**Kick-off: gripping finger for take-out robots**

Moulding shops that run their own take-out robots have asked us for a pneumatic rotary finger cylinder: a small air cylinder that folds one jaw over the rim of a fresh moulding and holds it until release. Their own fitters repair these tools, so a worn seal must be replaceable without separating the jaw from its hinge. We expect to build 2,000 a year.

**Work**
- The jaw stands in line with the body when open and swings 95 degrees to shut.
- Closing torque: 0.7 N m at 6 bar, near shut. It must also work from 2.5 to 8 bar.
- It carries 1 kg on the jaw while air is on.
- Shut, the jaw reaches at least 15 mm past the side of the body.
- It shuts within 0.1 s at 6 bar and opens by itself within 0.3 s of venting.
- It will often close on nothing, and must survive that at 8 bar.

**Room**
- At most 115 mm long and 22 mm across with the jaw open, and at most 70 g, since a tool carries many fingers.

**What it fits**
- 20 mm round tooling clamps, with at least 45 mm of plain length for a clamp and a switch. The customers' switch sits outside the body, responds to a magnet, and must tell open from shut.
- Alternatively a 20 mm extension tube: male M17 x 1 thread on an 8 mm long spigot, tightened with a 17 mm spanner.
- One hose from a 3/2 valve, through an M5 fitting on the axis at the rear.
- Stock pads with four studs, for 3.5 mm holes spaced 9 mm across and 7 mm along the jaw.

**Surroundings**
- Beside open moulds, up to 60 °C. The air is filtered but not oiled.

**Our shop**
- We turn and mill from bar. There are no moulds or casting dies for this job, and we can't cut gears.

# The design

**What the rim and the valve demand**

With a 20 mm jaw, 0.7 N m gives 35 N at the tip. A 1 kg load there needs 9.8 N × 20 mm = 0.2 N m. Three other cases matter: a jaw blocked in mid-swing at 8 bar, an empty stroke at 8 bar, and a start at 2.5 bar.

**Getting 0.7 N m out of a 20 mm tube**

1. **Bore 16 mm.** At 6 bar it pushes with 201 mm² × 0.6 = 120.6 N. The spring takes 20.4 N at shut and the seal an estimated 7 N, which leaves 93 N. A 14 mm bore would leave 65 N, or 0.57 N m on the same lever. An 18 mm bore leaves a 1 mm wall and no room for internal end threads.

2. **A cross slot drives the jaw.** A flat blade on the piston rod carries the slot, and a 3 mm pin in the jaw runs in it. A rack and pinion would need a pitch radius of about 7.5 mm and would fit, but we can't cut gears. A link would add a piece, a pin and a wearing joint, and would lengthen the finger.

3. **An 11.9 mm crank swinging 47.5 degrees to each side.** The stroke is 2 × 11.87 × sin 47.5° = 17.5 mm. The hinge lies 7.5 mm in front of the cylinder's axis, so the drive pin stays 0.5 to 4.4 mm behind that axis.

4. **The slot falls 5 degrees toward the hinge.** A square slot gives an 8.0 mm lever at both ends, or 0.75 N m at shut before friction, which is too close. The lean makes the lever 7.3 mm open and 8.8 mm shut: 93 N × 8.8 mm = 0.82 N m. Greased, with friction of 0.05 in the slot, 0.78 N m remains before guide and hinge friction.

5. **Blade and rod are one piece of stainless 420, hardened round the slot.** At 8 bar, with the jaw blocked as it starts to shut, the pin presses with 161 − 13 − 7 = 141 N along 3.4 mm. Line contact gives √(141 × 113,000 / (π × 3.4 × 1.5)) ≈ 1,000 MPa, which rules out aluminium or soft stainless. A separate blade pinned into the piston would put its cross pin inside the spring.

**Opening on one hose**

6. **A compression spring round the rod.** It has 1 mm stainless wire, 15 mm outside diameter and a rate of 0.43 N/mm. Compressed by 30 mm when open and 47.5 mm when shut, it gives 13 and 20 N. A torsion spring at the hinge has no room: two 4.4 mm cheeks, the 11 mm lug and its play fill the 20 mm head.

7. **An air chamber under the piston.** If the resting faces seal, air acts only on the 12 mm chamber: 113 mm² × 0.25 = 28 N at 2.5 bar, against 20 N of spring and seal. The piston therefore starts.

**Keeping the rod straight**

8. **An acetal guide ring on the piston and a plastic bush in the head.** Their centres are 39 mm apart when open and 21 mm when shut. At mid-swing and 8 bar, 161 − 17 − 7 = 137 N is left, and the off-centre pin loads the ring with (137 × 4.4 + 12 × 17) / 30 ≈ 27 N before friction. I allow 34 N, which over 16 × 2 mm is about 1.1 MPa. The jaw's fork straddles the blade and stops the piston from turning.

**Surviving an empty stroke**

9. **A brass restrictor with a 0.65 mm hole** sits behind the port. I estimate 0.025 s to shut.

10. **A urethane washer on the rod** meets the bush's flange after 17.5 mm, while the spring is still 3.5 mm from solid. I estimate 24 mJ at the end of an empty stroke; this needs a test.

**The head and the jaw**

11. **Head and jaw are milled 6061 aluminium.** With the jaw blocked in mid-swing at 8 bar, the gross torque is 161 N × 11.87 mm = 1.9 N m, or 95 N at the tip. Blocked at its tip, the jaw loads the hinge with at most 161 + 95 = 256 N; a block nearer the hinge loads it more. On 7.1 mm of bearing length and a 2.5 mm pin, 256 N is 14 MPa.

12. **The cheeks are rounded by 1.5 mm.** A square corner would lie 3.5 mm from the hinge and hit the jaw's shoulders, which start at 3.2 mm. Rounded, it lies at 2.9 mm.

**Barrel, seals and switch**

13. **A separate barrel of 6063 tube, screwed to both ends.** A body in one with the head would have a blind bore to hone. The tube is honed right through. An O-ring seals each end with 20% squeeze.

14. **A nitrile lip seal, greased for life,** suits 60 °C and unoiled air. Two 2 mm breathers connect the spring chamber to the head's open well.

15. **A magnet ring on the piston** moves from 36 to 53 mm from the rear face. It can be read through the aluminium. The finger itself has no cable, and its only hose screws in at the rear.

**Making 2,000 a year**

- Barrel: drawn tube, with both ends turned and the bore reamed and honed. The seats have lead-ins for the seals.
- Rear cap, piston and restrictor: turned from bar. The cap's hexagon is then milled and the piston's key socket broached.
- Head: plug and bush seat turned in one chucking so that they are concentric; block and pockets milled.
- Jaw: outline and both pin holes milled in one set-up, which holds the crank length; fork and pocket milled from other sides.
- Blade: turned, milled, then hardened at the slot.
- Spring: coiled, with closed and ground ends.
- Bought: two dowel pins, bush, washer, guide ring, lip seal, magnet ring and two O-rings.

**Assembly: linkage first, barrel late**

The drive pin lies inside the neck when the jaw is open, so I press it into the jaw before the jaw enters the head.

1. Press the bush into the head and fit its O-ring.
2. Press the drive pin into the jaw and hook the greased blade over it.
3. Lower both into the head, rod through bush, and press in the hinge pin.
4. Push the washer onto the rod. Fit magnet, guide ring and seal to the piston.
5. Add the spring. Hold the jaw open and screw the piston onto the rod with a 5 mm key, to 0.8 N m, with thread locker.
6. Slide the greased barrel over the piston and screw it to the head with medium thread locker.
7. Press the restrictor into the cap, fit the O-ring and screw the cap in with the same thread locker.
8. Cycle at 2.5 and 8 bar; check leakage, angle and return.

To change the seal, hold the barrel in a 20 mm clamp, turn the head by its 20 mm square and draw the barrel off. The jaw stays on its hinge.

**Check against the brief**

- Swing 95 degrees, in line when open: met.
- Torque 0.7 N m near shut: to be tested. Calculated at 0.78 N m greased, before guide and hinge friction, which have yet to be worked out; with 0.1 in the slot, common for greased steel, it is 0.74 N m. If less than 0.7 N m is left, the slot must lean more. Dry, I estimate 0.62 N m, a miss. The slot must therefore be regreased before it dries out, at an interval that an endurance test has to give. The model below doesn't have that interval yet, which holds up its release.
- 2.5 to 8 bar: to be tested. By calculation the piston starts at 2.5 bar.
- 1 kg: missed below 4 bar, to be tested above. The rated 0.7 N m at 6 bar is 3.5 times the 0.2 N m needed, but at 2.5 bar only (50 − 27) N × 8.8 mm = 0.2 N m is left, with no margin. The instructions, not in the model yet, must therefore have a pressure switch bar the robot from lifting below 4 bar, and cap its acceleration with 1 kg at 5 m/s². That takes (9.8 + 5) N × 20 mm = 0.3 N m; at 4 bar (80 − 27) N × 8.8 mm = 0.47 N m is left, or about 0.35 N m with the slot dry. Whether 1 kg is needed at 2.5 bar, or at a higher acceleration, is a question for the buyer.
- Reach 15 mm: met, 17 mm.
- Shut in 0.1 s, open in 0.3 s: to be tested; estimates 0.025 and 0.2 s.
- Empty strokes at 8 bar: to be tested.
- Length, width, mass: met, at 108 of 115 mm, 20 of 22 mm and 63 of 70 g.
- Plain length 45 mm: met, 55 mm. Whether a hard clamp pinches the bore is to be tested.
- M17, M5 and pad holes: met, with M17 x 1 on an 8 mm spigot, M5 on the axis and four 3.5 mm holes at 9 x 7 mm.
- 17 mm spanner: met. The hexagon is 9 mm high, between the extension tube and the flange, and takes an ordinary spanner about 8 mm thick. A 4 mm hexagon would save 5 mm of length and about 3 g, but would take only a thin spanner.
- Open and shut signals: magnet provided; switch points to be tested.
- 60 °C and unoiled air: to be tested.
- Seal change with the jaw in place: met in its order of work; whether the head's 1.5 mm side walls bear the torque that breaks the thread locker has to be worked out.
- No moulds, dies or gears: met, seven pieces are turned or milled. Who coils the spring and hardens the blade has to be settled.

**Weak spots still open**

- Opening is weak: (20 − 7) N × 8.8 mm = 0.11 N m from shut, falling to (13 − 7) N × 7.3 mm = 0.04 N m, or 2 N at the tip. A sticky moulding could hold the jaw. How hard they stick is for the buyer to say; more pull needs a stiffer spring and a longer lever.
- Nothing locks the jaw, so lost air means a lost grip. That could drop a hot moulding on someone, so the instructions must demand a non-return valve ahead of the 3/2 valve, a 3/2 valve that keeps its position without current, and a fence to cover a burst hose. The model has none of these; the buyer has to confirm them before release. With them, the finger stays under air when the supply is off, so the fitter must vent it at the 3/2 valve before any repair.
- The spring chamber breathes through an open well that can take in dust. It needs a filter or cover, which has yet to be drawn.
- Replacing the jaw means pressing out the hinge pin.

design.py (build123d, millimetres) builds the pieces and their assembly, and ends with product, the parts list, where each made piece names the folder of its shop programs. Its other words: bodies: what moves as one, the first standing still; joins: how the copies of a body hold; joints: a tree, each at 0 in the pose drawn; flexible: thin and springy; stops: copies that meet at the end of a range; loops: pins that close a linkage; springs: their two ends; order: each copy with the way it comes from, and how far; show: about six seconds of the product at work; stands: false if it is held, hung or bolted down; mounted: what a wall, door or bench holds; along: threaded on before the wire is fixed; part_of: the larger machine; yearly: how many are made in a year; spec: the ratings, loads, sizes and flows of such a product; drives: what moves each axis; tools: tool points with their payload.

FILE: design.py
"""Single-acting pneumatic finger, 20 mm size: air at the rear port folds the jaw through 95 degrees, a spring opens it."""

import math

from build123d import *


# Stations along the axis, from the rear face
LENGTH = 108
SPIGOT_L = 8
BARREL_Z = 18  # leaves a hexagon 9 high, for a spanner about 8 thick
BARREL_L = 55
BLOCK_Z = 81.5
BLOCK_H = 9
NECK_Z = BARREL_Z + BARREL_L
BLOCK_TOP = BLOCK_Z + BLOCK_H

# Barrel and its two screwed ends; threads are drawn plain, at their major diameter
BARREL_D = 20
BORE_D = 16  # H8, honed to Ra 0.2 for the lip seal
END_THREAD_D, END_THREAD_PITCH = 18, 0.75  # M18 x 0.75
PLUG_L = 7  # how far cap and head reach into the barrel
PLUG_CHAMFER = 0.6
GASKET_ID, GASKET_CORD = 16.5, 1  # metric O-ring
GASKET_GROOVE_D, GASKET_GROOVE_W = 16.6, 1.4  # also the thread's relief
GASKET_SEAT_D, GASKET_SEAT_L = 18.2, 2.6  # squeezes the cord by 20%
SEAL_LEAD_L, SEAL_LEAD_ANGLE = 1, 20  # lead-ins of seat and bore, ISO 3601-2: each opens wider than its seal
PILOT_D = GASKET_SEAT_D - 0.1  # centres a plug, and keeps its gasket beyond the lead-in
RELIEF_DEPTH, RELIEF_W = 8.5, 1.5  # where the barrel's threads run out
EDGE = 0.2  # broken edges

# Rear cap
MOUNT_D, MOUNT_PITCH = 17, 1  # M17 x 1, screws into a 20 mm extension tube
MOUNT_CHAMFER = 0.8
UNDERCUT_D, UNDERCUT_W = 15.4, 1.5
FLATS = 17  # for a 17 mm spanner
FLANGE_T = 1
FLATS_CHAMFER = 0.5
PORT_D, PORT_PITCH, PORT_L = 5, 0.8, 6  # M5 air port, ISO 261
PORT_DRILL_D, PORT_DRILL_L = 4.2, 10
PORT_CHAMFER = 0.3
CHAMBER_D, CHAMBER_L = 12, 7  # spreads the air under the piston
JET_SEAT_D = 3  # reamed H7

# Inlet restrictor
JET_D, JET_L = JET_SEAT_D + 0.03, 3  # press fit
JET_HEAD_D, JET_HEAD_L = 4, 1
JET_HOLE_D = 0.65  # limits the piston's speed
JET_LEAD = 0.3

# Hinge and crank: the drive pin swings equally to each side of the cross direction
SWING = 95
STROKE = 17.5
HINGE_INSET = 2.5  # from the top and the front of the block
HEAD_W = 20
HINGE_Y, HINGE_Z = HEAD_W / 2 - HINGE_INSET, BLOCK_TOP - HINGE_INSET
CRANK_Z = -STROKE / 2
CRANK_Y = CRANK_Z / math.tan(math.radians(SWING / 2))
DRIVE_Y, DRIVE_Z = HINGE_Y + CRANK_Y, HINGE_Z + CRANK_Z
HINGE_PIN_D, HINGE_PIN_L = 2.5, 20  # dowel pin ISO 8734
PIN_D, PIN_L = 3, 10  # dowel pin ISO 8734
PIN_LEAD, PIN_LEAD_ANGLE = 0.5, 15
HINGE_SEAT_D = 2.48  # reamed, grips the hinge pin
HINGE_BEARING_D = 2.55  # reamed, turns on the hinge pin
PIN_SEAT_D = 2.98  # reamed, grips the drive pin in the prong that lies on the anvil
PIN_GUIDE_D = 3.02  # reamed, a slip fit in the other prong, so that pressing doesn't bend it
HOLE_CHAMFER = 0.3  # lead-in for a pin

# Head
BACK_CHAMFER = 1
CHEEK_R = 1.5
RECESS_W, RECESS_R = 17, 3
RECESS_FRONT, RECESS_DEPTH = 5, 8
WELL_W, WELL_BACK, WELL_FRONT, WELL_DEPTH, WELL_R = 13, -7.5, 5.6, 15.5, 2.5  # room for the jaw's lug and the blade
NOTCH_W, NOTCH_DEPTH = 11.2, 6
NOTCH_LEAD = 0.4  # leads the lug in between the cheeks
SPRING_SEAT_D, SPRING_SEAT_L = 15.5, 3  # in the plug's end
VENT_D, VENT_R, VENT_ANGLE = 2, 6.25, 50  # two breathers for the spring chamber, open between the bush's flange and the spring
SEAT_Z = NECK_Z - PLUG_L + SPRING_SEAT_L

# Rod bush, in a seat reamed H7, and the bumper that meets its flange
BUSH_ID, BUSH_D, BUSH_L = 6, 8, 6
BUSH_FLANGE_D, BUSH_FLANGE_T, BUSH_LEAD = 12, 1, 0.5
BUMPER_ID, BUMPER_D, BUMPER_T = 5.5, 10, 2  # stretched onto the rod; an empty stroke at 8 bar squeezes it by 0.2
BUMPER_Z = SEAT_Z - BUSH_FLANGE_T - STROKE - BUMPER_T

# Jaw, measured from its hinge
JAW_W = 20
JAW_REACH = LENGTH - HINGE_Z
JAW_SHOULDER = 3.2
WEDGE_ANGLE = 21
TIP_R = 2
PLATE_T = 2
POCKET_W, POCKET_L, POCKET_R = 16, 15, 3.5
HOLE_D, HOLE_PITCH_X, HOLE_PITCH_Z, HOLE_FROM_TIP = 3.5, 9, 7, 4.5
LUG_W = 11
EYE_R = 3  # round the drive pin
CHIN_ANGLE, LUG_FRONT, THROAT_R = 45, -4, 3.2
FORK_W, FORK_TOP = 3.6, 1.8
FORK_LEAD, FORK_LEAD_D, FORK_LEAD_END = 0.4, 6, -6  # leads the blade in from the front

# Piston, measured from its rear face
PISTON_Z = BARREL_Z + PLUG_L
PISTON_D, PISTON_L = 15.7, BUMPER_Z - PISTON_Z  # the lands stay clear of the bore
SKIRT_D, SKIRT_L = 15.4, 2.5  # lets the air reach the seal's lips
LAND_W = 0.9
GROOVE_D, SEAL_GROOVE_W, MAGNET_GROOVE_W = 10, 3, 3.1
RING_GROOVE_D, RING_GROOVE_W = 14, 2.1
CROWN_L = 13.5  # up to the spring seat
COLLAR_D, COLLAR_L = 12.6, 1.5  # centres the spring
NOSE_D = BUMPER_D  # carries the bumper
END_CHAMFER, LAND_CHAMFER = 0.5, 0.3
ROD_SEAT_D, ROD_SEAT_L = 6, 2.5  # bored H7, centres the piston on the rod
TAP_L, TAP_DRILL_D, TAP_DRILL_L = 9.8, 3.3, 11  # from the seat's floor; blind, so that no air passes
SOCKET_AF, SOCKET_L = 5.1, 4  # for a 5 mm hexagon key, ISO 2936
SOCKET_DRILL_D, SOCKET_DRILL_L = 5.2, 5
DRILL_POINT = 140
RING_GROOVE_Z = SKIRT_L + SEAL_GROOVE_W + LAND_W
MAGNET_GROOVE_Z = RING_GROOVE_Z + RING_GROOVE_W + LAND_W

# Blade, in one piece with the piston rod, measured from the shoulder that the piston is screwed against
BLADE_Z = PISTON_Z + PISTON_L - ROD_SEAT_L
ROD_D, ROD_CHAMFER = BUSH_ID - 0.02, 0.3  # f7, Ra 0.4
STUD_D, STUD_PITCH, STUD_L, STUD_CHAMFER = 4, 0.7, 8.5, 0.5  # M4
STUD_RELIEF_D, STUD_RELIEF_W = 3, 1.5
CENTRE_L, CENTRE_ANGLE = 1.2, 60  # centre hole
BLADE_T, BLADE_FRONT, HOOK_BACK = FORK_W - 0.2, 5.2, 6  # the slot runs on 1.6 past the drive pin's travel
SLOT_W, SLOT_RUN_OUT = 3.1, 0.6  # hardened and greased
SLOT_LEAN = 5  # falls toward the hinge, which makes the lever 8.8 long where the jaw grips
TONGUE_T, LIP_T = 3.2, 2  # above and below the slot
FLAT_L = 1.3  # the flats run on down the rod, clear of the shut jaw's fork
BLADE_CORNER_R, BLADE_LEAD = 4, 0.5  # the corner clears the fork's arch
SLOT_Z = DRIVE_Z - BLADE_Z
ROD_L = SLOT_Z - SLOT_W / 2 - LIP_T
BLADE_L = SLOT_Z + SLOT_W / 2 + TONGUE_T
SLOT_WAY = Vector(1, 0).rotate(Axis.Z, -SLOT_LEAN)
SLOT_END = Vector(DRIVE_Y, SLOT_Z) + SLOT_WAY * SLOT_RUN_OUT

# Return spring: 0.43 N/mm, 13 N with the jaw open and 20 N with it closed, when it is still 3.5 from solid
SPRING_D, SPRING_WIRE, SPRING_COILS, SPRING_FREE = 15, 1, 7.5, 60.5  # ends closed and ground
SPRING_Z = PISTON_Z + CROWN_L
SPRING_L = SEAT_Z - SPRING_Z

# Piston seal, guide ring and magnet
SEAL_H, SEAL_LIP_T, SEAL_PRELOAD, SEAL_RELIEF = 2.55, 0.5, 0.2, 0.2  # groove and bore squeeze the lips by 12%
RING_D, RING_H, RING_SPLIT = BORE_D - 0.06, 2, 1  # bears the crank's side load, 34 N at most
MAGNET_D, MAGNET_H, MAGNET_SPLIT = 15.5, 3, 0.3

# Ratings
WORKING_BAR, HIGHEST_BAR = 6, 8
TORQUE_NMM = 700  # at 6 bar, near shut, where the jaw grips; more at mid-swing
SPEED = 700  # mm/s on average: the jaw shuts in 0.025 s at 6 bar, and the spring opens it in 0.2 s
NEWTONS_PER_BAR = math.pi * BORE_D**2 / 4 / 10
RATED_N, PEAK_N = int(NEWTONS_PER_BAR * WORKING_BAR), int(NEWTONS_PER_BAR * HIGHEST_BAR)
STALL_NM = round(PEAK_N * math.hypot(CRANK_Y, CRANK_Z) / 1000, 1)  # the jaw held at mid-swing, at 8 bar

ON_BASE = (Align.CENTER, Align.CENTER, Align.MIN)


def half_section(outline):
    """The face in the XZ plane that a turned piece is revolved from; outline is [(radius, z), ...]."""
    with BuildSketch(Plane.XZ) as section:
        with BuildLine():
            Polyline(outline, close=True)
        make_face()
    return section.sketch


def plug_outline(shoulder, way):
    """The plug of cap and head, from the shoulder to the end face: pilot, gasket groove, thread."""
    thread_start = SEAL_LEAD_L + GASKET_GROOVE_W
    steps = [(PILOT_D / 2, 0), (PILOT_D / 2, SEAL_LEAD_L), (GASKET_GROOVE_D / 2, SEAL_LEAD_L), (GASKET_GROOVE_D / 2, thread_start),
             (END_THREAD_D / 2, thread_start), (END_THREAD_D / 2, PLUG_L - PLUG_CHAMFER), (END_THREAD_D / 2 - PLUG_CHAMFER, PLUG_L)]
    return [(r, shoulder + way * z) for r, z in steps]


def side_planes(width, y, z):
    """The two planes, looking outward, in which a cross hole leaves a piece of that width."""
    return [Plane((side * width / 2, y, z), z_dir=(side, 0, 0)) for side in (1, -1)]


def make_barrel():
    """Alike at both ends: lead-in, gasket seat, thread, relief, lead-in to the bore."""
    lead = SEAL_LEAD_L * math.tan(math.radians(SEAL_LEAD_ANGLE))
    mouth = [(BARREL_D / 2, EDGE), (BARREL_D / 2 - EDGE, 0), (GASKET_SEAT_D / 2 + lead, 0), (GASKET_SEAT_D / 2, SEAL_LEAD_L),
             (GASKET_SEAT_D / 2, GASKET_SEAT_L), (END_THREAD_D / 2, GASKET_SEAT_L), (END_THREAD_D / 2, RELIEF_DEPTH - RELIEF_W),
             (GASKET_SEAT_D / 2, RELIEF_DEPTH - RELIEF_W), (GASKET_SEAT_D / 2, RELIEF_DEPTH),
             (BORE_D / 2 + lead, RELIEF_DEPTH), (BORE_D / 2, RELIEF_DEPTH + SEAL_LEAD_L)]
    with BuildPart() as barrel:
        revolve(half_section(mouth + [(r, BARREL_L - z) for r, z in reversed(mouth)]), Axis.Z)
    return barrel.part


def flats_outline():
    with BuildSketch() as outline:
        RegularPolygon(FLATS / 2, 6, major_radius=False, rotation=30)
    return outline.sketch


def make_rear_cap():
    """The rear face is z = 0."""
    thread_end, top = SPIGOT_L - UNDERCUT_W, BARREL_Z + PLUG_L
    spigot = [(0, 0), (MOUNT_D / 2 - MOUNT_CHAMFER, 0), (MOUNT_D / 2, MOUNT_CHAMFER), (MOUNT_D / 2, thread_end - MOUNT_CHAMFER),
              (UNDERCUT_D / 2, thread_end), (UNDERCUT_D / 2, SPIGOT_L)]
    flange = [(BARREL_D / 2 - FLATS_CHAMFER, SPIGOT_L), (BARREL_D / 2, SPIGOT_L + FLATS_CHAMFER),
              (BARREL_D / 2, BARREL_Z - EDGE), (BARREL_D / 2 - EDGE, BARREL_Z)]
    with BuildPart() as cap:
        revolve(half_section([*spigot, *flange, *plug_outline(BARREL_Z, 1), (0, top)]), Axis.Z)
        with BuildSketch(Plane.XY.offset(SPIGOT_L)):  # spanner flats
            Circle(BARREL_D)
            add(flats_outline(), mode=Mode.SUBTRACT)
        extrude(amount=BARREL_Z - FLANGE_T - SPIGOT_L, mode=Mode.SUBTRACT)
        with Locations(Plane.XY.reverse()):  # air port, and the restrictor's seat behind it
            CounterSinkHole(PORT_D / 2, PORT_D / 2 + PORT_CHAMFER, PORT_L, 90)
            CounterBoreHole(JET_SEAT_D / 2, PORT_DRILL_D / 2, PORT_DRILL_L)
        with Locations((0, 0, top)):  # air chamber
            Hole(CHAMBER_D / 2, CHAMBER_L)
    return cap.part


def make_restrictor():
    """The underside of its head is z = 0."""
    outline = [(JET_HOLE_D / 2, -JET_HEAD_L), (JET_HEAD_D / 2, -JET_HEAD_L), (JET_HEAD_D / 2, 0), (JET_D / 2, 0),
               (JET_D / 2, JET_L - JET_LEAD), (JET_D / 2 - JET_LEAD, JET_L), (JET_HOLE_D / 2, JET_L)]
    with BuildPart() as jet:
        revolve(half_section(outline), Axis.Z)
    return jet.part


def block_outline():
    with BuildSketch() as outline:
        Rectangle(HEAD_W, HEAD_W)
        chamfer(outline.vertices().group_by(Axis.Y)[0], BACK_CHAMFER)
    return outline.sketch


def recess_outline():
    with BuildSketch() as outline:
        with Locations((0, RECESS_FRONT)):
            RectangleRounded(RECESS_W, RECESS_FRONT + RECESS_W / 2, RECESS_R, align=(Align.CENTER, Align.MAX))
    return outline.sketch


def well_outline():
    with BuildSketch() as outline:
        with Locations((0, WELL_FRONT)):
            RectangleRounded(WELL_W, WELL_FRONT - WELL_BACK, WELL_R, align=(Align.CENTER, Align.MAX))
    return outline.sketch


def vent_places():
    return PolarLocations(VENT_R, 2, -90 - VENT_ANGLE / 2, VENT_ANGLE, endpoint=True)


def make_head():
    """The shoulder that meets the barrel is z = 0."""
    under, top, hinge = BLOCK_Z - NECK_Z, BLOCK_TOP - NECK_Z, HINGE_Z - NECK_Z
    neck = [(0, under), (BARREL_D / 2, under), (BARREL_D / 2, EDGE), (BARREL_D / 2 - EDGE, 0), *plug_outline(0, -1), (0, -PLUG_L)]
    floor = SEAT_Z - NECK_Z
    seats = [(0, -PLUG_L), (SPRING_SEAT_D / 2 + HOLE_CHAMFER, -PLUG_L), (SPRING_SEAT_D / 2, HOLE_CHAMFER - PLUG_L), (SPRING_SEAT_D / 2, floor),
             (BUSH_D / 2 + HOLE_CHAMFER, floor), (BUSH_D / 2, floor + HOLE_CHAMFER), (BUSH_D / 2, top), (0, top)]
    with BuildPart() as head:
        with BuildSketch(Plane.XY.offset(under)):  # block
            add(block_outline())
        extrude(amount=BLOCK_H)
        fillet(head.edges().filter_by(Axis.X).group_by(Axis.Z)[-1].sort_by(Axis.Y)[-1], CHEEK_R)
        revolve(half_section(neck), Axis.Z)
        with BuildSketch(Plane.XY.offset(top)):  # recess inside the rim
            add(recess_outline())
        extrude(amount=-RECESS_DEPTH, mode=Mode.SUBTRACT)
        with BuildSketch(Plane.XY.offset(top)):  # well for the lug
            add(well_outline())
        extrude(amount=-WELL_DEPTH, mode=Mode.SUBTRACT)
        with BuildSketch(Plane.XY.offset(top)):  # notch between the cheeks
            Rectangle(NOTCH_W, HEAD_W, align=(Align.CENTER, Align.MIN))
        extrude(amount=-NOTCH_DEPTH, mode=Mode.SUBTRACT)
        with BuildSketch(Plane.XZ):  # its lead-in
            with Locations((0, top)):
                Trapezoid(NOTCH_W + 2 * NOTCH_LEAD, NOTCH_LEAD, 45, rotation=180, align=(Align.CENTER, Align.MIN))
        extrude(amount=-HEAD_W, mode=Mode.SUBTRACT)
        revolve(half_section(seats), Axis.Z, mode=Mode.SUBTRACT)  # for spring and bush
        with BuildSketch(Plane.XY.offset(top - WELL_DEPTH)):  # breathers
            with vent_places():
                Circle(VENT_D / 2)
        extrude(amount=-PLUG_L, mode=Mode.SUBTRACT)
        with Locations(*side_planes(HEAD_W, HINGE_Y, hinge)):  # hinge seat
            CounterSinkHole(HINGE_SEAT_D / 2, HINGE_SEAT_D / 2 + HOLE_CHAMFER, HEAD_W / 2, 90)
    return head.part


def jaw_outline():
    """The jaw from the side: x points to the gripping face, y to the tip, and the hinge is the origin."""
    with BuildSketch() as side:
        with BuildLine():
            eye = CenterArc((CRANK_Y, CRANK_Z), EYE_R, 180 - WEDGE_ANGLE, 90 + WEDGE_ANGLE + CHIN_ANGLE)
            chin = PolarLine(eye @ 1, LUG_FRONT - (eye @ 1).X, CHIN_ANGLE, length_mode=LengthMode.HORIZONTAL)
            back = PolarLine(eye @ 0, JAW_REACH - (eye @ 0).Y, 90 - WEDGE_ANGLE, length_mode=LengthMode.VERTICAL)
            FilletPolyline(chin @ 1, (LUG_FRONT, -HINGE_INSET), (0, -HINGE_INSET), radius=THROAT_R)
            nose = CenterArc((0, 0), HINGE_INSET, -90, 90)
            Polyline(nose @ 1, (HINGE_INSET, JAW_REACH), back @ 1)
        make_face()
        fillet(side.vertices().group_by(Axis.Y)[-1].sort_by(Axis.X)[0], TIP_R)
    return side.sketch


def make_jaw():
    """The hinge is the x axis."""
    floor = Plane.XZ.offset(PLATE_T - HINGE_INSET)
    with BuildPart() as jaw:
        with BuildSketch(Plane.YZ):
            add(jaw_outline())
        extrude(amount=JAW_W / 2, both=True)
        with BuildSketch(Plane.XY.offset(JAW_SHOULDER)):  # narrowed to the lug below the shoulders
            Rectangle(2 * JAW_W, 2 * JAW_W)
            Rectangle(LUG_W, 2 * JAW_W, mode=Mode.SUBTRACT)
        extrude(amount=-JAW_REACH, mode=Mode.SUBTRACT)
        with BuildSketch(floor):  # pocket, open at the tip
            with Locations((0, JAW_REACH)):
                RectangleRounded(POCKET_W, 2 * POCKET_L, POCKET_R)
        extrude(amount=JAW_W, mode=Mode.SUBTRACT)
        with Locations(floor * Pos(0, JAW_REACH - HOLE_FROM_TIP - HOLE_PITCH_Z / 2)):  # holes for a pad's studs
            with GridLocations(HOLE_PITCH_X, HOLE_PITCH_Z, 2, 2):
                Hole(HOLE_D / 2)
        with BuildSketch(Plane.XZ):  # fork
            with Locations((0, FORK_TOP - JAW_REACH / 2)):
                SlotOverall(JAW_REACH, FORK_W, rotation=90)
        extrude(amount=JAW_W, both=True, mode=Mode.SUBTRACT)
        flare = (FORK_LEAD_D - FORK_W) / 2
        with BuildSketch(Plane.XZ.offset(FORK_LEAD - flare - LUG_FRONT)):  # its lead-in
            with Locations((0, FORK_LEAD_END - JAW_REACH / 2)):
                SlotCenterToCenter(JAW_REACH, FORK_LEAD_D, rotation=90)
        extrude(amount=flare, taper=45, mode=Mode.SUBTRACT)
        for y, z, d, depth in ((0, 0, HINGE_BEARING_D, LUG_W), (CRANK_Y, CRANK_Z, PIN_GUIDE_D, LUG_W / 2)):
            with Locations(side_planes(LUG_W, y, z)[0]):  # hinge bearing, and the drive pin's guide
                CounterSinkHole(d / 2, d / 2 + HOLE_CHAMFER, depth, 90)
        with Locations(side_planes(LUG_W, CRANK_Y, CRANK_Z)[1]):  # drive pin's seat
            Hole(PIN_SEAT_D / 2, LUG_W / 2)
    return jaw.part


def drilled_end(d, z, way):
    """The end of a drilled hole in a half section, from its wall to its point."""
    return [(d / 2, z), (0, z + way * d / 2 / math.tan(math.radians(DRILL_POINT / 2)))]


def make_piston():
    floor, collar = PISTON_L - ROD_SEAT_L, CROWN_L + COLLAR_L
    rear = [*reversed(drilled_end(SOCKET_DRILL_D, SOCKET_DRILL_L, 1)), (SOCKET_DRILL_D / 2, END_CHAMFER), (SOCKET_DRILL_D / 2 + END_CHAMFER, 0)]
    crown = [(SKIRT_D / 2 - END_CHAMFER, 0), (SKIRT_D / 2, END_CHAMFER), (SKIRT_D / 2, SKIRT_L), (PISTON_D / 2, SKIRT_L),
             (PISTON_D / 2, CROWN_L - LAND_CHAMFER), (PISTON_D / 2 - LAND_CHAMFER, CROWN_L)]
    nose = [(COLLAR_D / 2, CROWN_L), (COLLAR_D / 2, collar), (NOSE_D / 2, collar + (COLLAR_D - NOSE_D) / 2),
            (NOSE_D / 2, PISTON_L - EDGE), (NOSE_D / 2 - EDGE, PISTON_L)]
    seat = [(ROD_SEAT_D / 2 + HOLE_CHAMFER, PISTON_L), (ROD_SEAT_D / 2, PISTON_L - HOLE_CHAMFER), (ROD_SEAT_D / 2, floor), (STUD_D / 2, floor),
            (STUD_D / 2, floor - TAP_L), (TAP_DRILL_D / 2, floor - TAP_L), *drilled_end(TAP_DRILL_D, floor - TAP_DRILL_L, -1)]
    with BuildPart() as piston:
        revolve(half_section(rear + crown + nose + seat), Axis.Z)
        for z, d, width in ((SKIRT_L, GROOVE_D, SEAL_GROOVE_W), (RING_GROOVE_Z, RING_GROOVE_D, RING_GROOVE_W), (MAGNET_GROOVE_Z, GROOVE_D, MAGNET_GROOVE_W)):
            with BuildSketch(Plane.XY.offset(z)):  # groove
                Circle(BORE_D)
                Circle(d / 2, mode=Mode.SUBTRACT)
            extrude(amount=width, mode=Mode.SUBTRACT)
        with BuildSketch():  # hexagon socket
            RegularPolygon(SOCKET_AF / 2, 6, major_radius=False)
        extrude(amount=SOCKET_L, mode=Mode.SUBTRACT)
    return piston.part


def blade_section():
    """The blade from above; the edges that go first into the fork are chamfered."""
    with BuildSketch() as outline:
        with Locations((0, BLADE_FRONT)):
            Rectangle(BLADE_T, BLADE_FRONT + HOOK_BACK, align=(Align.CENTER, Align.MAX))
        chamfer(outline.vertices().group_by(Axis.Y)[0], BLADE_LEAD)
    return outline.sketch


def make_blade():
    centre = [(0, CENTRE_L - STUD_L), (CENTRE_L * math.tan(math.radians(CENTRE_ANGLE / 2)), -STUD_L)]
    stud = [(STUD_D / 2 - STUD_CHAMFER, -STUD_L), (STUD_D / 2, STUD_CHAMFER - STUD_L), (STUD_D / 2, -STUD_RELIEF_W),
            (STUD_RELIEF_D / 2, -STUD_RELIEF_W), (STUD_RELIEF_D / 2, 0)]
    rod = [(ROD_D / 2 - ROD_CHAMFER, 0), (ROD_D / 2, ROD_CHAMFER), (ROD_D / 2, ROD_L), (0, ROD_L)]
    with BuildPart() as blade:
        revolve(half_section(centre + stud + rod), Axis.Z)
        with BuildSketch(Plane.XY.offset(ROD_L)):  # flats
            Circle(ROD_D)
            Rectangle(BLADE_T, 2 * ROD_D, mode=Mode.SUBTRACT)
        extrude(amount=-FLAT_L, mode=Mode.SUBTRACT)
        with BuildSketch(Plane.XY.offset(ROD_L)):  # blade
            add(blade_section())
        extrude(amount=BLADE_L - ROD_L)
        fillet(blade.edges().group_by(Axis.Z)[-1].sort_by(Axis.Y)[-1], BLADE_CORNER_R)
        with BuildSketch(Plane.YZ):  # cross slot for the drive pin, open to the back
            SlotCenterPoint(SLOT_END - SLOT_WAY * HOOK_BACK, SLOT_END, SLOT_W)
        extrude(amount=BLADE_T, both=True, mode=Mode.SUBTRACT)
    return blade.part


def make_rod_bush():
    """The flange seats on z = 0, and the body points to -z."""
    with BuildPart() as bush:
        with Locations((0, 0, BUSH_FLANGE_T - BUSH_L)):
            Cylinder(BUSH_D / 2, BUSH_L, align=ON_BASE)
        chamfer(bush.edges().filter_by(GeomType.CIRCLE).sort_by(Axis.Z)[0], BUSH_LEAD, BUSH_LEAD * math.tan(math.radians(30)),
                reference=bush.faces().filter_by(GeomType.CYLINDER)[0])
        Cylinder(BUSH_FLANGE_D / 2, BUSH_FLANGE_T, align=ON_BASE)
        Cylinder(BUSH_ID / 2, 3 * BUSH_L, mode=Mode.SUBTRACT)
        rims = bush.edges().filter_by(GeomType.CIRCLE)
        chamfer(rims.group_by(Axis.Z)[-1].sort_by(SortBy.RADIUS)[0], 0.3 * BUSH_FLANGE_T)
        fillet(rims.group_by(Axis.Z)[-1].sort_by(SortBy.RADIUS)[-1], 0.2 * BUSH_FLANGE_T)
    return bush.part


def make_bumper():
    with BuildPart() as washer:
        Cylinder(BUMPER_D / 2, BUMPER_T, align=ON_BASE)
        Hole(BUMPER_ID / 2)
    return washer.part


def make_spring():
    with BuildPart() as spring:
        with BuildSketch():
            Circle(SPRING_D / 2)
            Circle(SPRING_D / 2 - SPRING_WIRE, mode=Mode.SUBTRACT)
        extrude(amount=SPRING_L)
    return spring.part


def dowel_pin(d, length):
    """A hardened dowel pin along z, with its lead on z = 0."""
    with BuildPart() as pin:
        with Locations((0, 0, PIN_LEAD)):
            Cylinder(d / 2, length - PIN_LEAD, align=ON_BASE)
        fillet(pin.edges().sort_by(Axis.Z)[-1], 0.08 * d)  # the end that is struck
        Cone(d / 2 - PIN_LEAD * math.tan(math.radians(PIN_LEAD_ANGLE)), d / 2, PIN_LEAD, align=ON_BASE)
    return pin.part


def make_hinge_pin():
    return dowel_pin(HINGE_PIN_D, HINGE_PIN_L)


def make_drive_pin():
    return dowel_pin(PIN_D, PIN_L)


def make_gasket():
    with BuildPart() as ring:
        Torus((GASKET_ID + GASKET_CORD) / 2, GASKET_CORD / 2)
    return ring.part


def make_piston_seal():
    """A U-cup with its heel on z = 0; the lips look down, toward the port, and spread a little wider than the groove."""
    inner, outer = GROOVE_D / 2, BORE_D / 2
    middle = (inner + outer) / 2
    outline = [(inner, 0), (outer - SEAL_RELIEF, 0), (outer - SEAL_RELIEF, -SEAL_H / 2), (outer + SEAL_PRELOAD, SEAL_LIP_T - SEAL_H),
               (outer - SEAL_RELIEF, -SEAL_H), (outer - SEAL_RELIEF - SEAL_LIP_T, -SEAL_H), (middle + SEAL_RELIEF, -SEAL_H / 2),
               (middle - SEAL_RELIEF, -SEAL_H / 2), (inner + SEAL_RELIEF + SEAL_LIP_T, -SEAL_H), (inner + SEAL_RELIEF, -SEAL_H),
               (inner - SEAL_PRELOAD, SEAL_LIP_T - SEAL_H), (inner, -SEAL_H / 2)]
    with BuildPart() as seal:
        revolve(half_section(outline), Axis.Z)
    return seal.part


def split_ring(outer, inner, height, split):
    """A ring that is opened to go into its groove; the split lies toward +x."""
    with BuildPart() as ring:
        with BuildSketch():
            Circle(outer / 2)
            Circle(inner / 2, mode=Mode.SUBTRACT)
            Rectangle(outer, split, align=(Align.MIN, Align.CENTER), mode=Mode.SUBTRACT)
        extrude(amount=height)
    return ring.part


def make_guide_ring():
    return split_ring(RING_D, RING_GROOVE_D, RING_H, RING_SPLIT)


def make_magnet_ring():
    return split_ring(MAGNET_D, GROOVE_D, MAGNET_H, MAGNET_SPLIT)


if __name__ == "__main__":
    gasket = make_gasket()
    across = Rot(0, 90, 0)
    assembly = Compound(children=[
        Pos(0, 0, BARREL_Z) * make_barrel(),  # Barrel-1
        Pos(0, 0, 0) * make_rear_cap(),  # Rear cap-1
        Pos(0, 0, PORT_DRILL_L) * make_restrictor(),  # Restrictor-1
        Pos(0, 0, NECK_Z) * make_head(),  # Head-1
        Pos(0, 0, BARREL_Z + SEAL_LEAD_L + GASKET_GROOVE_W / 2) * gasket,  # Gasket-1
        Pos(0, 0, NECK_Z - SEAL_LEAD_L - GASKET_GROOVE_W / 2) * gasket,  # Gasket-2
        Pos(0, 0, SEAT_Z) * Rot(180, 0, 0) * make_rod_bush(),  # Rod bush-1
        Pos(-HINGE_PIN_L / 2, HINGE_Y, HINGE_Z) * across * make_hinge_pin(),  # Hinge pin-1
        Pos(0, 0, SPRING_Z) * make_spring(),  # Spring-1
        Pos(0, 0, PISTON_Z) * make_piston(),  # Piston-1
        Pos(0, 0, PISTON_Z + SKIRT_L + SEAL_GROOVE_W) * make_piston_seal(),  # Piston seal-1
        Pos(0, 0, PISTON_Z + RING_GROOVE_Z) * make_guide_ring(),  # Guide ring-1
        Pos(0, 0, PISTON_Z + MAGNET_GROOVE_Z) * make_magnet_ring(),  # Magnet ring-1
        Pos(0, 0, BLADE_Z) * make_blade(),  # Blade-1
        Pos(0, 0, BUMPER_Z) * make_bumper(),  # Bumper-1
        Pos(0, HINGE_Y, HINGE_Z) * make_jaw(),  # Jaw-1
        Pos(-LUG_W / 2, DRIVE_Y, DRIVE_Z) * across * make_drive_pin(),  # Drive pin-1
    ])


def thread(male, d, pitch, start, end):
    return {"male": male, "d": d, "pitch": pitch, "from": [0, 0, start], "to": [0, 0, end]}


UP, DOWN, RIGHT = [0, 0, 1], [0, 0, -1], [1, 0, 0]
ALONG_SLOT = [0, SLOT_WAY.X, SLOT_WAY.Y]
DOWEL = {"material": "hardened steel, 60 HRC", "finish": "ground steel"}

# Supply: filtered air at 2.5 to 8 bar, from the robot's 3/2 valve to the M5 port. The finger has no cable and no board;
# a magnetic switch clamped round the barrel can read the magnet ring.
# Lithium grease, NLGI 2: bore, seal, gaskets, rod and hinge for life; slot and drive pin are regreased.
product = {
    "name": "Pneumatic rotary finger cylinder, 20 mm, 95 degrees",
    "yearly": 2000,
    "part_of": "end-of-arm tool of a take-out robot",
    "stands": False,
    "mounted": ["Rear cap-1"],
    "pieces": {
        "Barrel": {"folder": "barrel", "material": "aluminium 6063-T6", "finish": "matt anodised aluminium", "threads": [
            thread(False, END_THREAD_D, END_THREAD_PITCH, GASKET_SEAT_L, RELIEF_DEPTH - RELIEF_W),
            thread(False, END_THREAD_D, END_THREAD_PITCH, BARREL_L - GASKET_SEAT_L, BARREL_L - RELIEF_DEPTH + RELIEF_W)]},
        "Rear cap": {"folder": "rear_cap", "material": "aluminium 6061-T6", "finish": "black anodised", "threads": [
            thread(True, MOUNT_D, MOUNT_PITCH, 0, SPIGOT_L - UNDERCUT_W),
            thread(True, END_THREAD_D, END_THREAD_PITCH, BARREL_Z + PLUG_L, BARREL_Z + SEAL_LEAD_L + GASKET_GROOVE_W),
            thread(False, PORT_D, PORT_PITCH, 0, PORT_L)]},
        "Head": {"folder": "head", "material": "aluminium 6061-T6", "finish": "black anodised", "threads": [
            thread(True, END_THREAD_D, END_THREAD_PITCH, -PLUG_L, -SEAL_LEAD_L - GASKET_GROOVE_W)]},
        "Jaw": {"folder": "jaw", "material": "aluminium 6061-T6", "finish": "black anodised"},
        "Piston": {"folder": "piston", "material": "aluminium 6061-T6", "finish": "anodised aluminium", "threads": [
            thread(False, STUD_D, STUD_PITCH, PISTON_L - ROD_SEAT_L, PISTON_L - ROD_SEAT_L - TAP_L)]},
        "Blade": {"folder": "blade", "material": "stainless steel 420", "finish": "stainless steel", "threads": [
            thread(True, STUD_D, STUD_PITCH, -STUD_L, -STUD_RELIEF_W)]},
        "Restrictor": {"folder": "restrictor", "material": "brass C360", "finish": "brass"},
        "Spring": {"folder": "spring", "material": "stainless steel 304", "finish": "stainless steel"},
        "Hinge pin": {"bought": "hardened dowel pin 2.5 m6 x 20, steel, ISO 8734", "grams": 0.77, **DOWEL},
        "Drive pin": {"bought": "hardened dowel pin 3 m6 x 10, steel, ISO 8734", "grams": 0.55, **DOWEL},
        "Rod bush": {"bought": "flanged plain bush 6 x 8 x 6, flange 12, plastic", "material": "filled pa6 with solid lubricant", "finish": "dark grey plastic", "grams": 0.28},
        "Bumper": {"bought": "urethane washer 5.5 x 10 x 2, 90 Shore A", "material": "polyurethane rubber", "finish": "amber rubber", "grams": 0.13},
        "Guide ring": {"bought": "split piston guide ring 16 x 14 x 2, acetal", "material": "acetal (POM)", "finish": "white plastic", "grams": 0.13, "flexible": True},
        "Gasket": {"bought": "ORING 16.5x1", "material": "rubber NBR", "finish": "black rubber"},
        "Piston seal": {"bought": "pneumatic piston lip seal (U-cup) 16 x 10 x 2.55, NBR, 16 bar", "material": "rubber NBR", "finish": "black rubber", "grams": 0.3},
        "Magnet ring": {"bought": "split cylinder magnet ring 15.5 x 10 x 3, rubber-bonded ferrite, magnetised along", "material": "rubber NBR", "finish": "dark brown rubber", "grams": 1.2},  # the rubber is filled with ferrite
    },
    "bodies": {
        "housing": ["Barrel-1", "Rear cap-1", "Restrictor-1", "Head-1", "Gasket-1", "Gasket-2", "Rod bush-1", "Hinge pin-1", "Spring-1"],
        "piston": ["Piston-1", "Piston seal-1", "Guide ring-1", "Magnet ring-1", "Blade-1", "Bumper-1"],
        "jaw": ["Jaw-1", "Drive pin-1"],
    },
    "joins": [
        ["Head-1", "Barrel-1", "glue"],  # screwed, with medium thread locker that a spanner undoes
        ["Rear cap-1", "Barrel-1", "glue"],  # screwed, with the same thread locker
        ["Piston-1", "Blade-1", "glue"],  # screwed to 0.8 N m, with the same thread locker
        ["Restrictor-1", "Rear cap-1", "press"],
        ["Hinge pin-1", "Head-1", "press"],
        ["Drive pin-1", "Jaw-1", "press"],
        ["Rod bush-1", "Head-1", "press"],
        ["Bumper-1", "Blade-1", "press"],
    ],
    "joints": [
        {"name": "stroke", "type": "slide", "on": "housing", "moves": "piston", "at": [0, 0, PISTON_Z], "axis": UP, "range": [0, STROKE]},
        {"name": "swing", "type": "hinge", "on": "housing", "moves": "jaw", "at": [0, HINGE_Y, HINGE_Z], "axis": [-1, 0, 0], "range": [0, SWING]},
    ],
    "loops": [{"between": ["piston", "jaw"], "type": "slot", "at": [0, DRIVE_Y, DRIVE_Z], "axis": RIGHT, "along": ALONG_SLOT}],
    "stops": [
        {"joint": "stroke", "at": 0, "between": ["Piston-1", "Rear cap-1"]},
        {"joint": "stroke", "at": STROKE, "between": ["Bumper-1", "Rod bush-1"]},
    ],
    "springs": [{"copy": "Spring-1", "from": ["piston", [0, 0, SPRING_Z]], "to": ["housing", [0, 0, SPRING_Z + SPRING_L]]}],
    # Rated and peak are the air's gross push, one way only: spring and seal take 20 to 27 N of it, and the spring alone opens
    "drives": [{"joint": "stroke", "by": ["Barrel-1", "Piston-1"], "rated": RATED_N, "peak": PEAK_N, "speed": SPEED, "brake": False}],
    "tools": [{"on": "Jaw-1", "at": [0, HEAD_W / 2, LENGTH], "payload_kg": 1}],  # under a third of the tip's 35 N
    "order": [
        {"put": ["Head-1"]},
        {"put": ["Rod bush-1"], "from": DOWN, "travel": 12},  # pressed up to its flange
        {"put": ["Gasket-2"], "from": DOWN, "travel": 12},
        {"group": "finger", "steps": [
            {"put": ["Jaw-1"]},
            {"put": ["Drive pin-1"], "from": RIGHT, "travel": 18},  # pressed until it meets the flat anvil under the far prong
            {"put": ["Blade-1"], "from": ALONG_SLOT, "travel": 20},  # slot and pin greased
        ]},
        {"put": ["@finger"], "from": UP, "travel": 58},  # one gripper on the jaw and one on the rod, until the bush keeps the slot on its pin
        {"put": ["Hinge pin-1"], "from": RIGHT, "travel": 24},  # hinge greased; pressed flush
        {"put": ["Bumper-1"], "from": DOWN, "travel": 16},
        {"group": "plunger", "steps": [
            {"put": ["Piston-1"]},
            {"put": ["Magnet ring-1"], "from": [-1, 0, 0], "travel": 18},
            {"put": ["Guide ring-1"], "from": DOWN, "travel": 12},
            {"put": ["Piston seal-1"], "from": DOWN, "travel": 8},
        ]},
        {"put": ["Spring-1"], "from": DOWN, "travel": 34},
        {"put": ["@plunger"], "from": DOWN, "travel": 36},  # screwed on by its socket while the jaw is held open; the fork keeps the rod from turning
        {"put": ["Barrel-1"], "from": DOWN, "travel": 52},  # greased, slid over the seal, then screwed on
        {"group": "inlet", "steps": [
            {"put": ["Rear cap-1"]},
            {"put": ["Restrictor-1"], "from": DOWN, "travel": 16},
            {"put": ["Gasket-1"], "from": UP, "travel": 12},
        ]},
        {"put": ["@inlet"], "from": DOWN, "travel": 12},  # screwed in by its hexagon
    ],
    "show": [
        {"move": {"stroke": STROKE}, "seconds": 1.5},
        {"move": {"stroke": STROKE}, "seconds": 0.8},
        {"move": {"stroke": 0}, "seconds": 1.5},
        {"move": {"stroke": STROKE}, "seconds": 0.7},
        {"move": {"stroke": STROKE}, "seconds": 0.8},
        {"move": {"stroke": 0}, "seconds": 0.7},
    ],
    "spec": {
        "size": [HEAD_W, HEAD_W, LENGTH],
        "grams": 63,
        "mates": [["Rear cap-1", "M17x1"], ["Rear cap-1", "M5"]],
        "work": [{"drive": "stroke", "by": "fluid", "out": "swing", "travel": SWING, "newtons": TORQUE_NMM, "rated": RATED_N}],
        "loads": [{"in": "Barrel-1", "bar": HIGHEST_BAR}, {"joint": "swing", "newton_metres": STALL_NM}],
        # "out" is the chamber under the piston: the air ends there, and leaves by the port that it came in by
        "flows": [{"of": "air", "bar": HIGHEST_BAR, "in": [0, 0, 1], "out": [0, 0, PISTON_Z - 1], "bore": JET_HOLE_D}],
    },
}
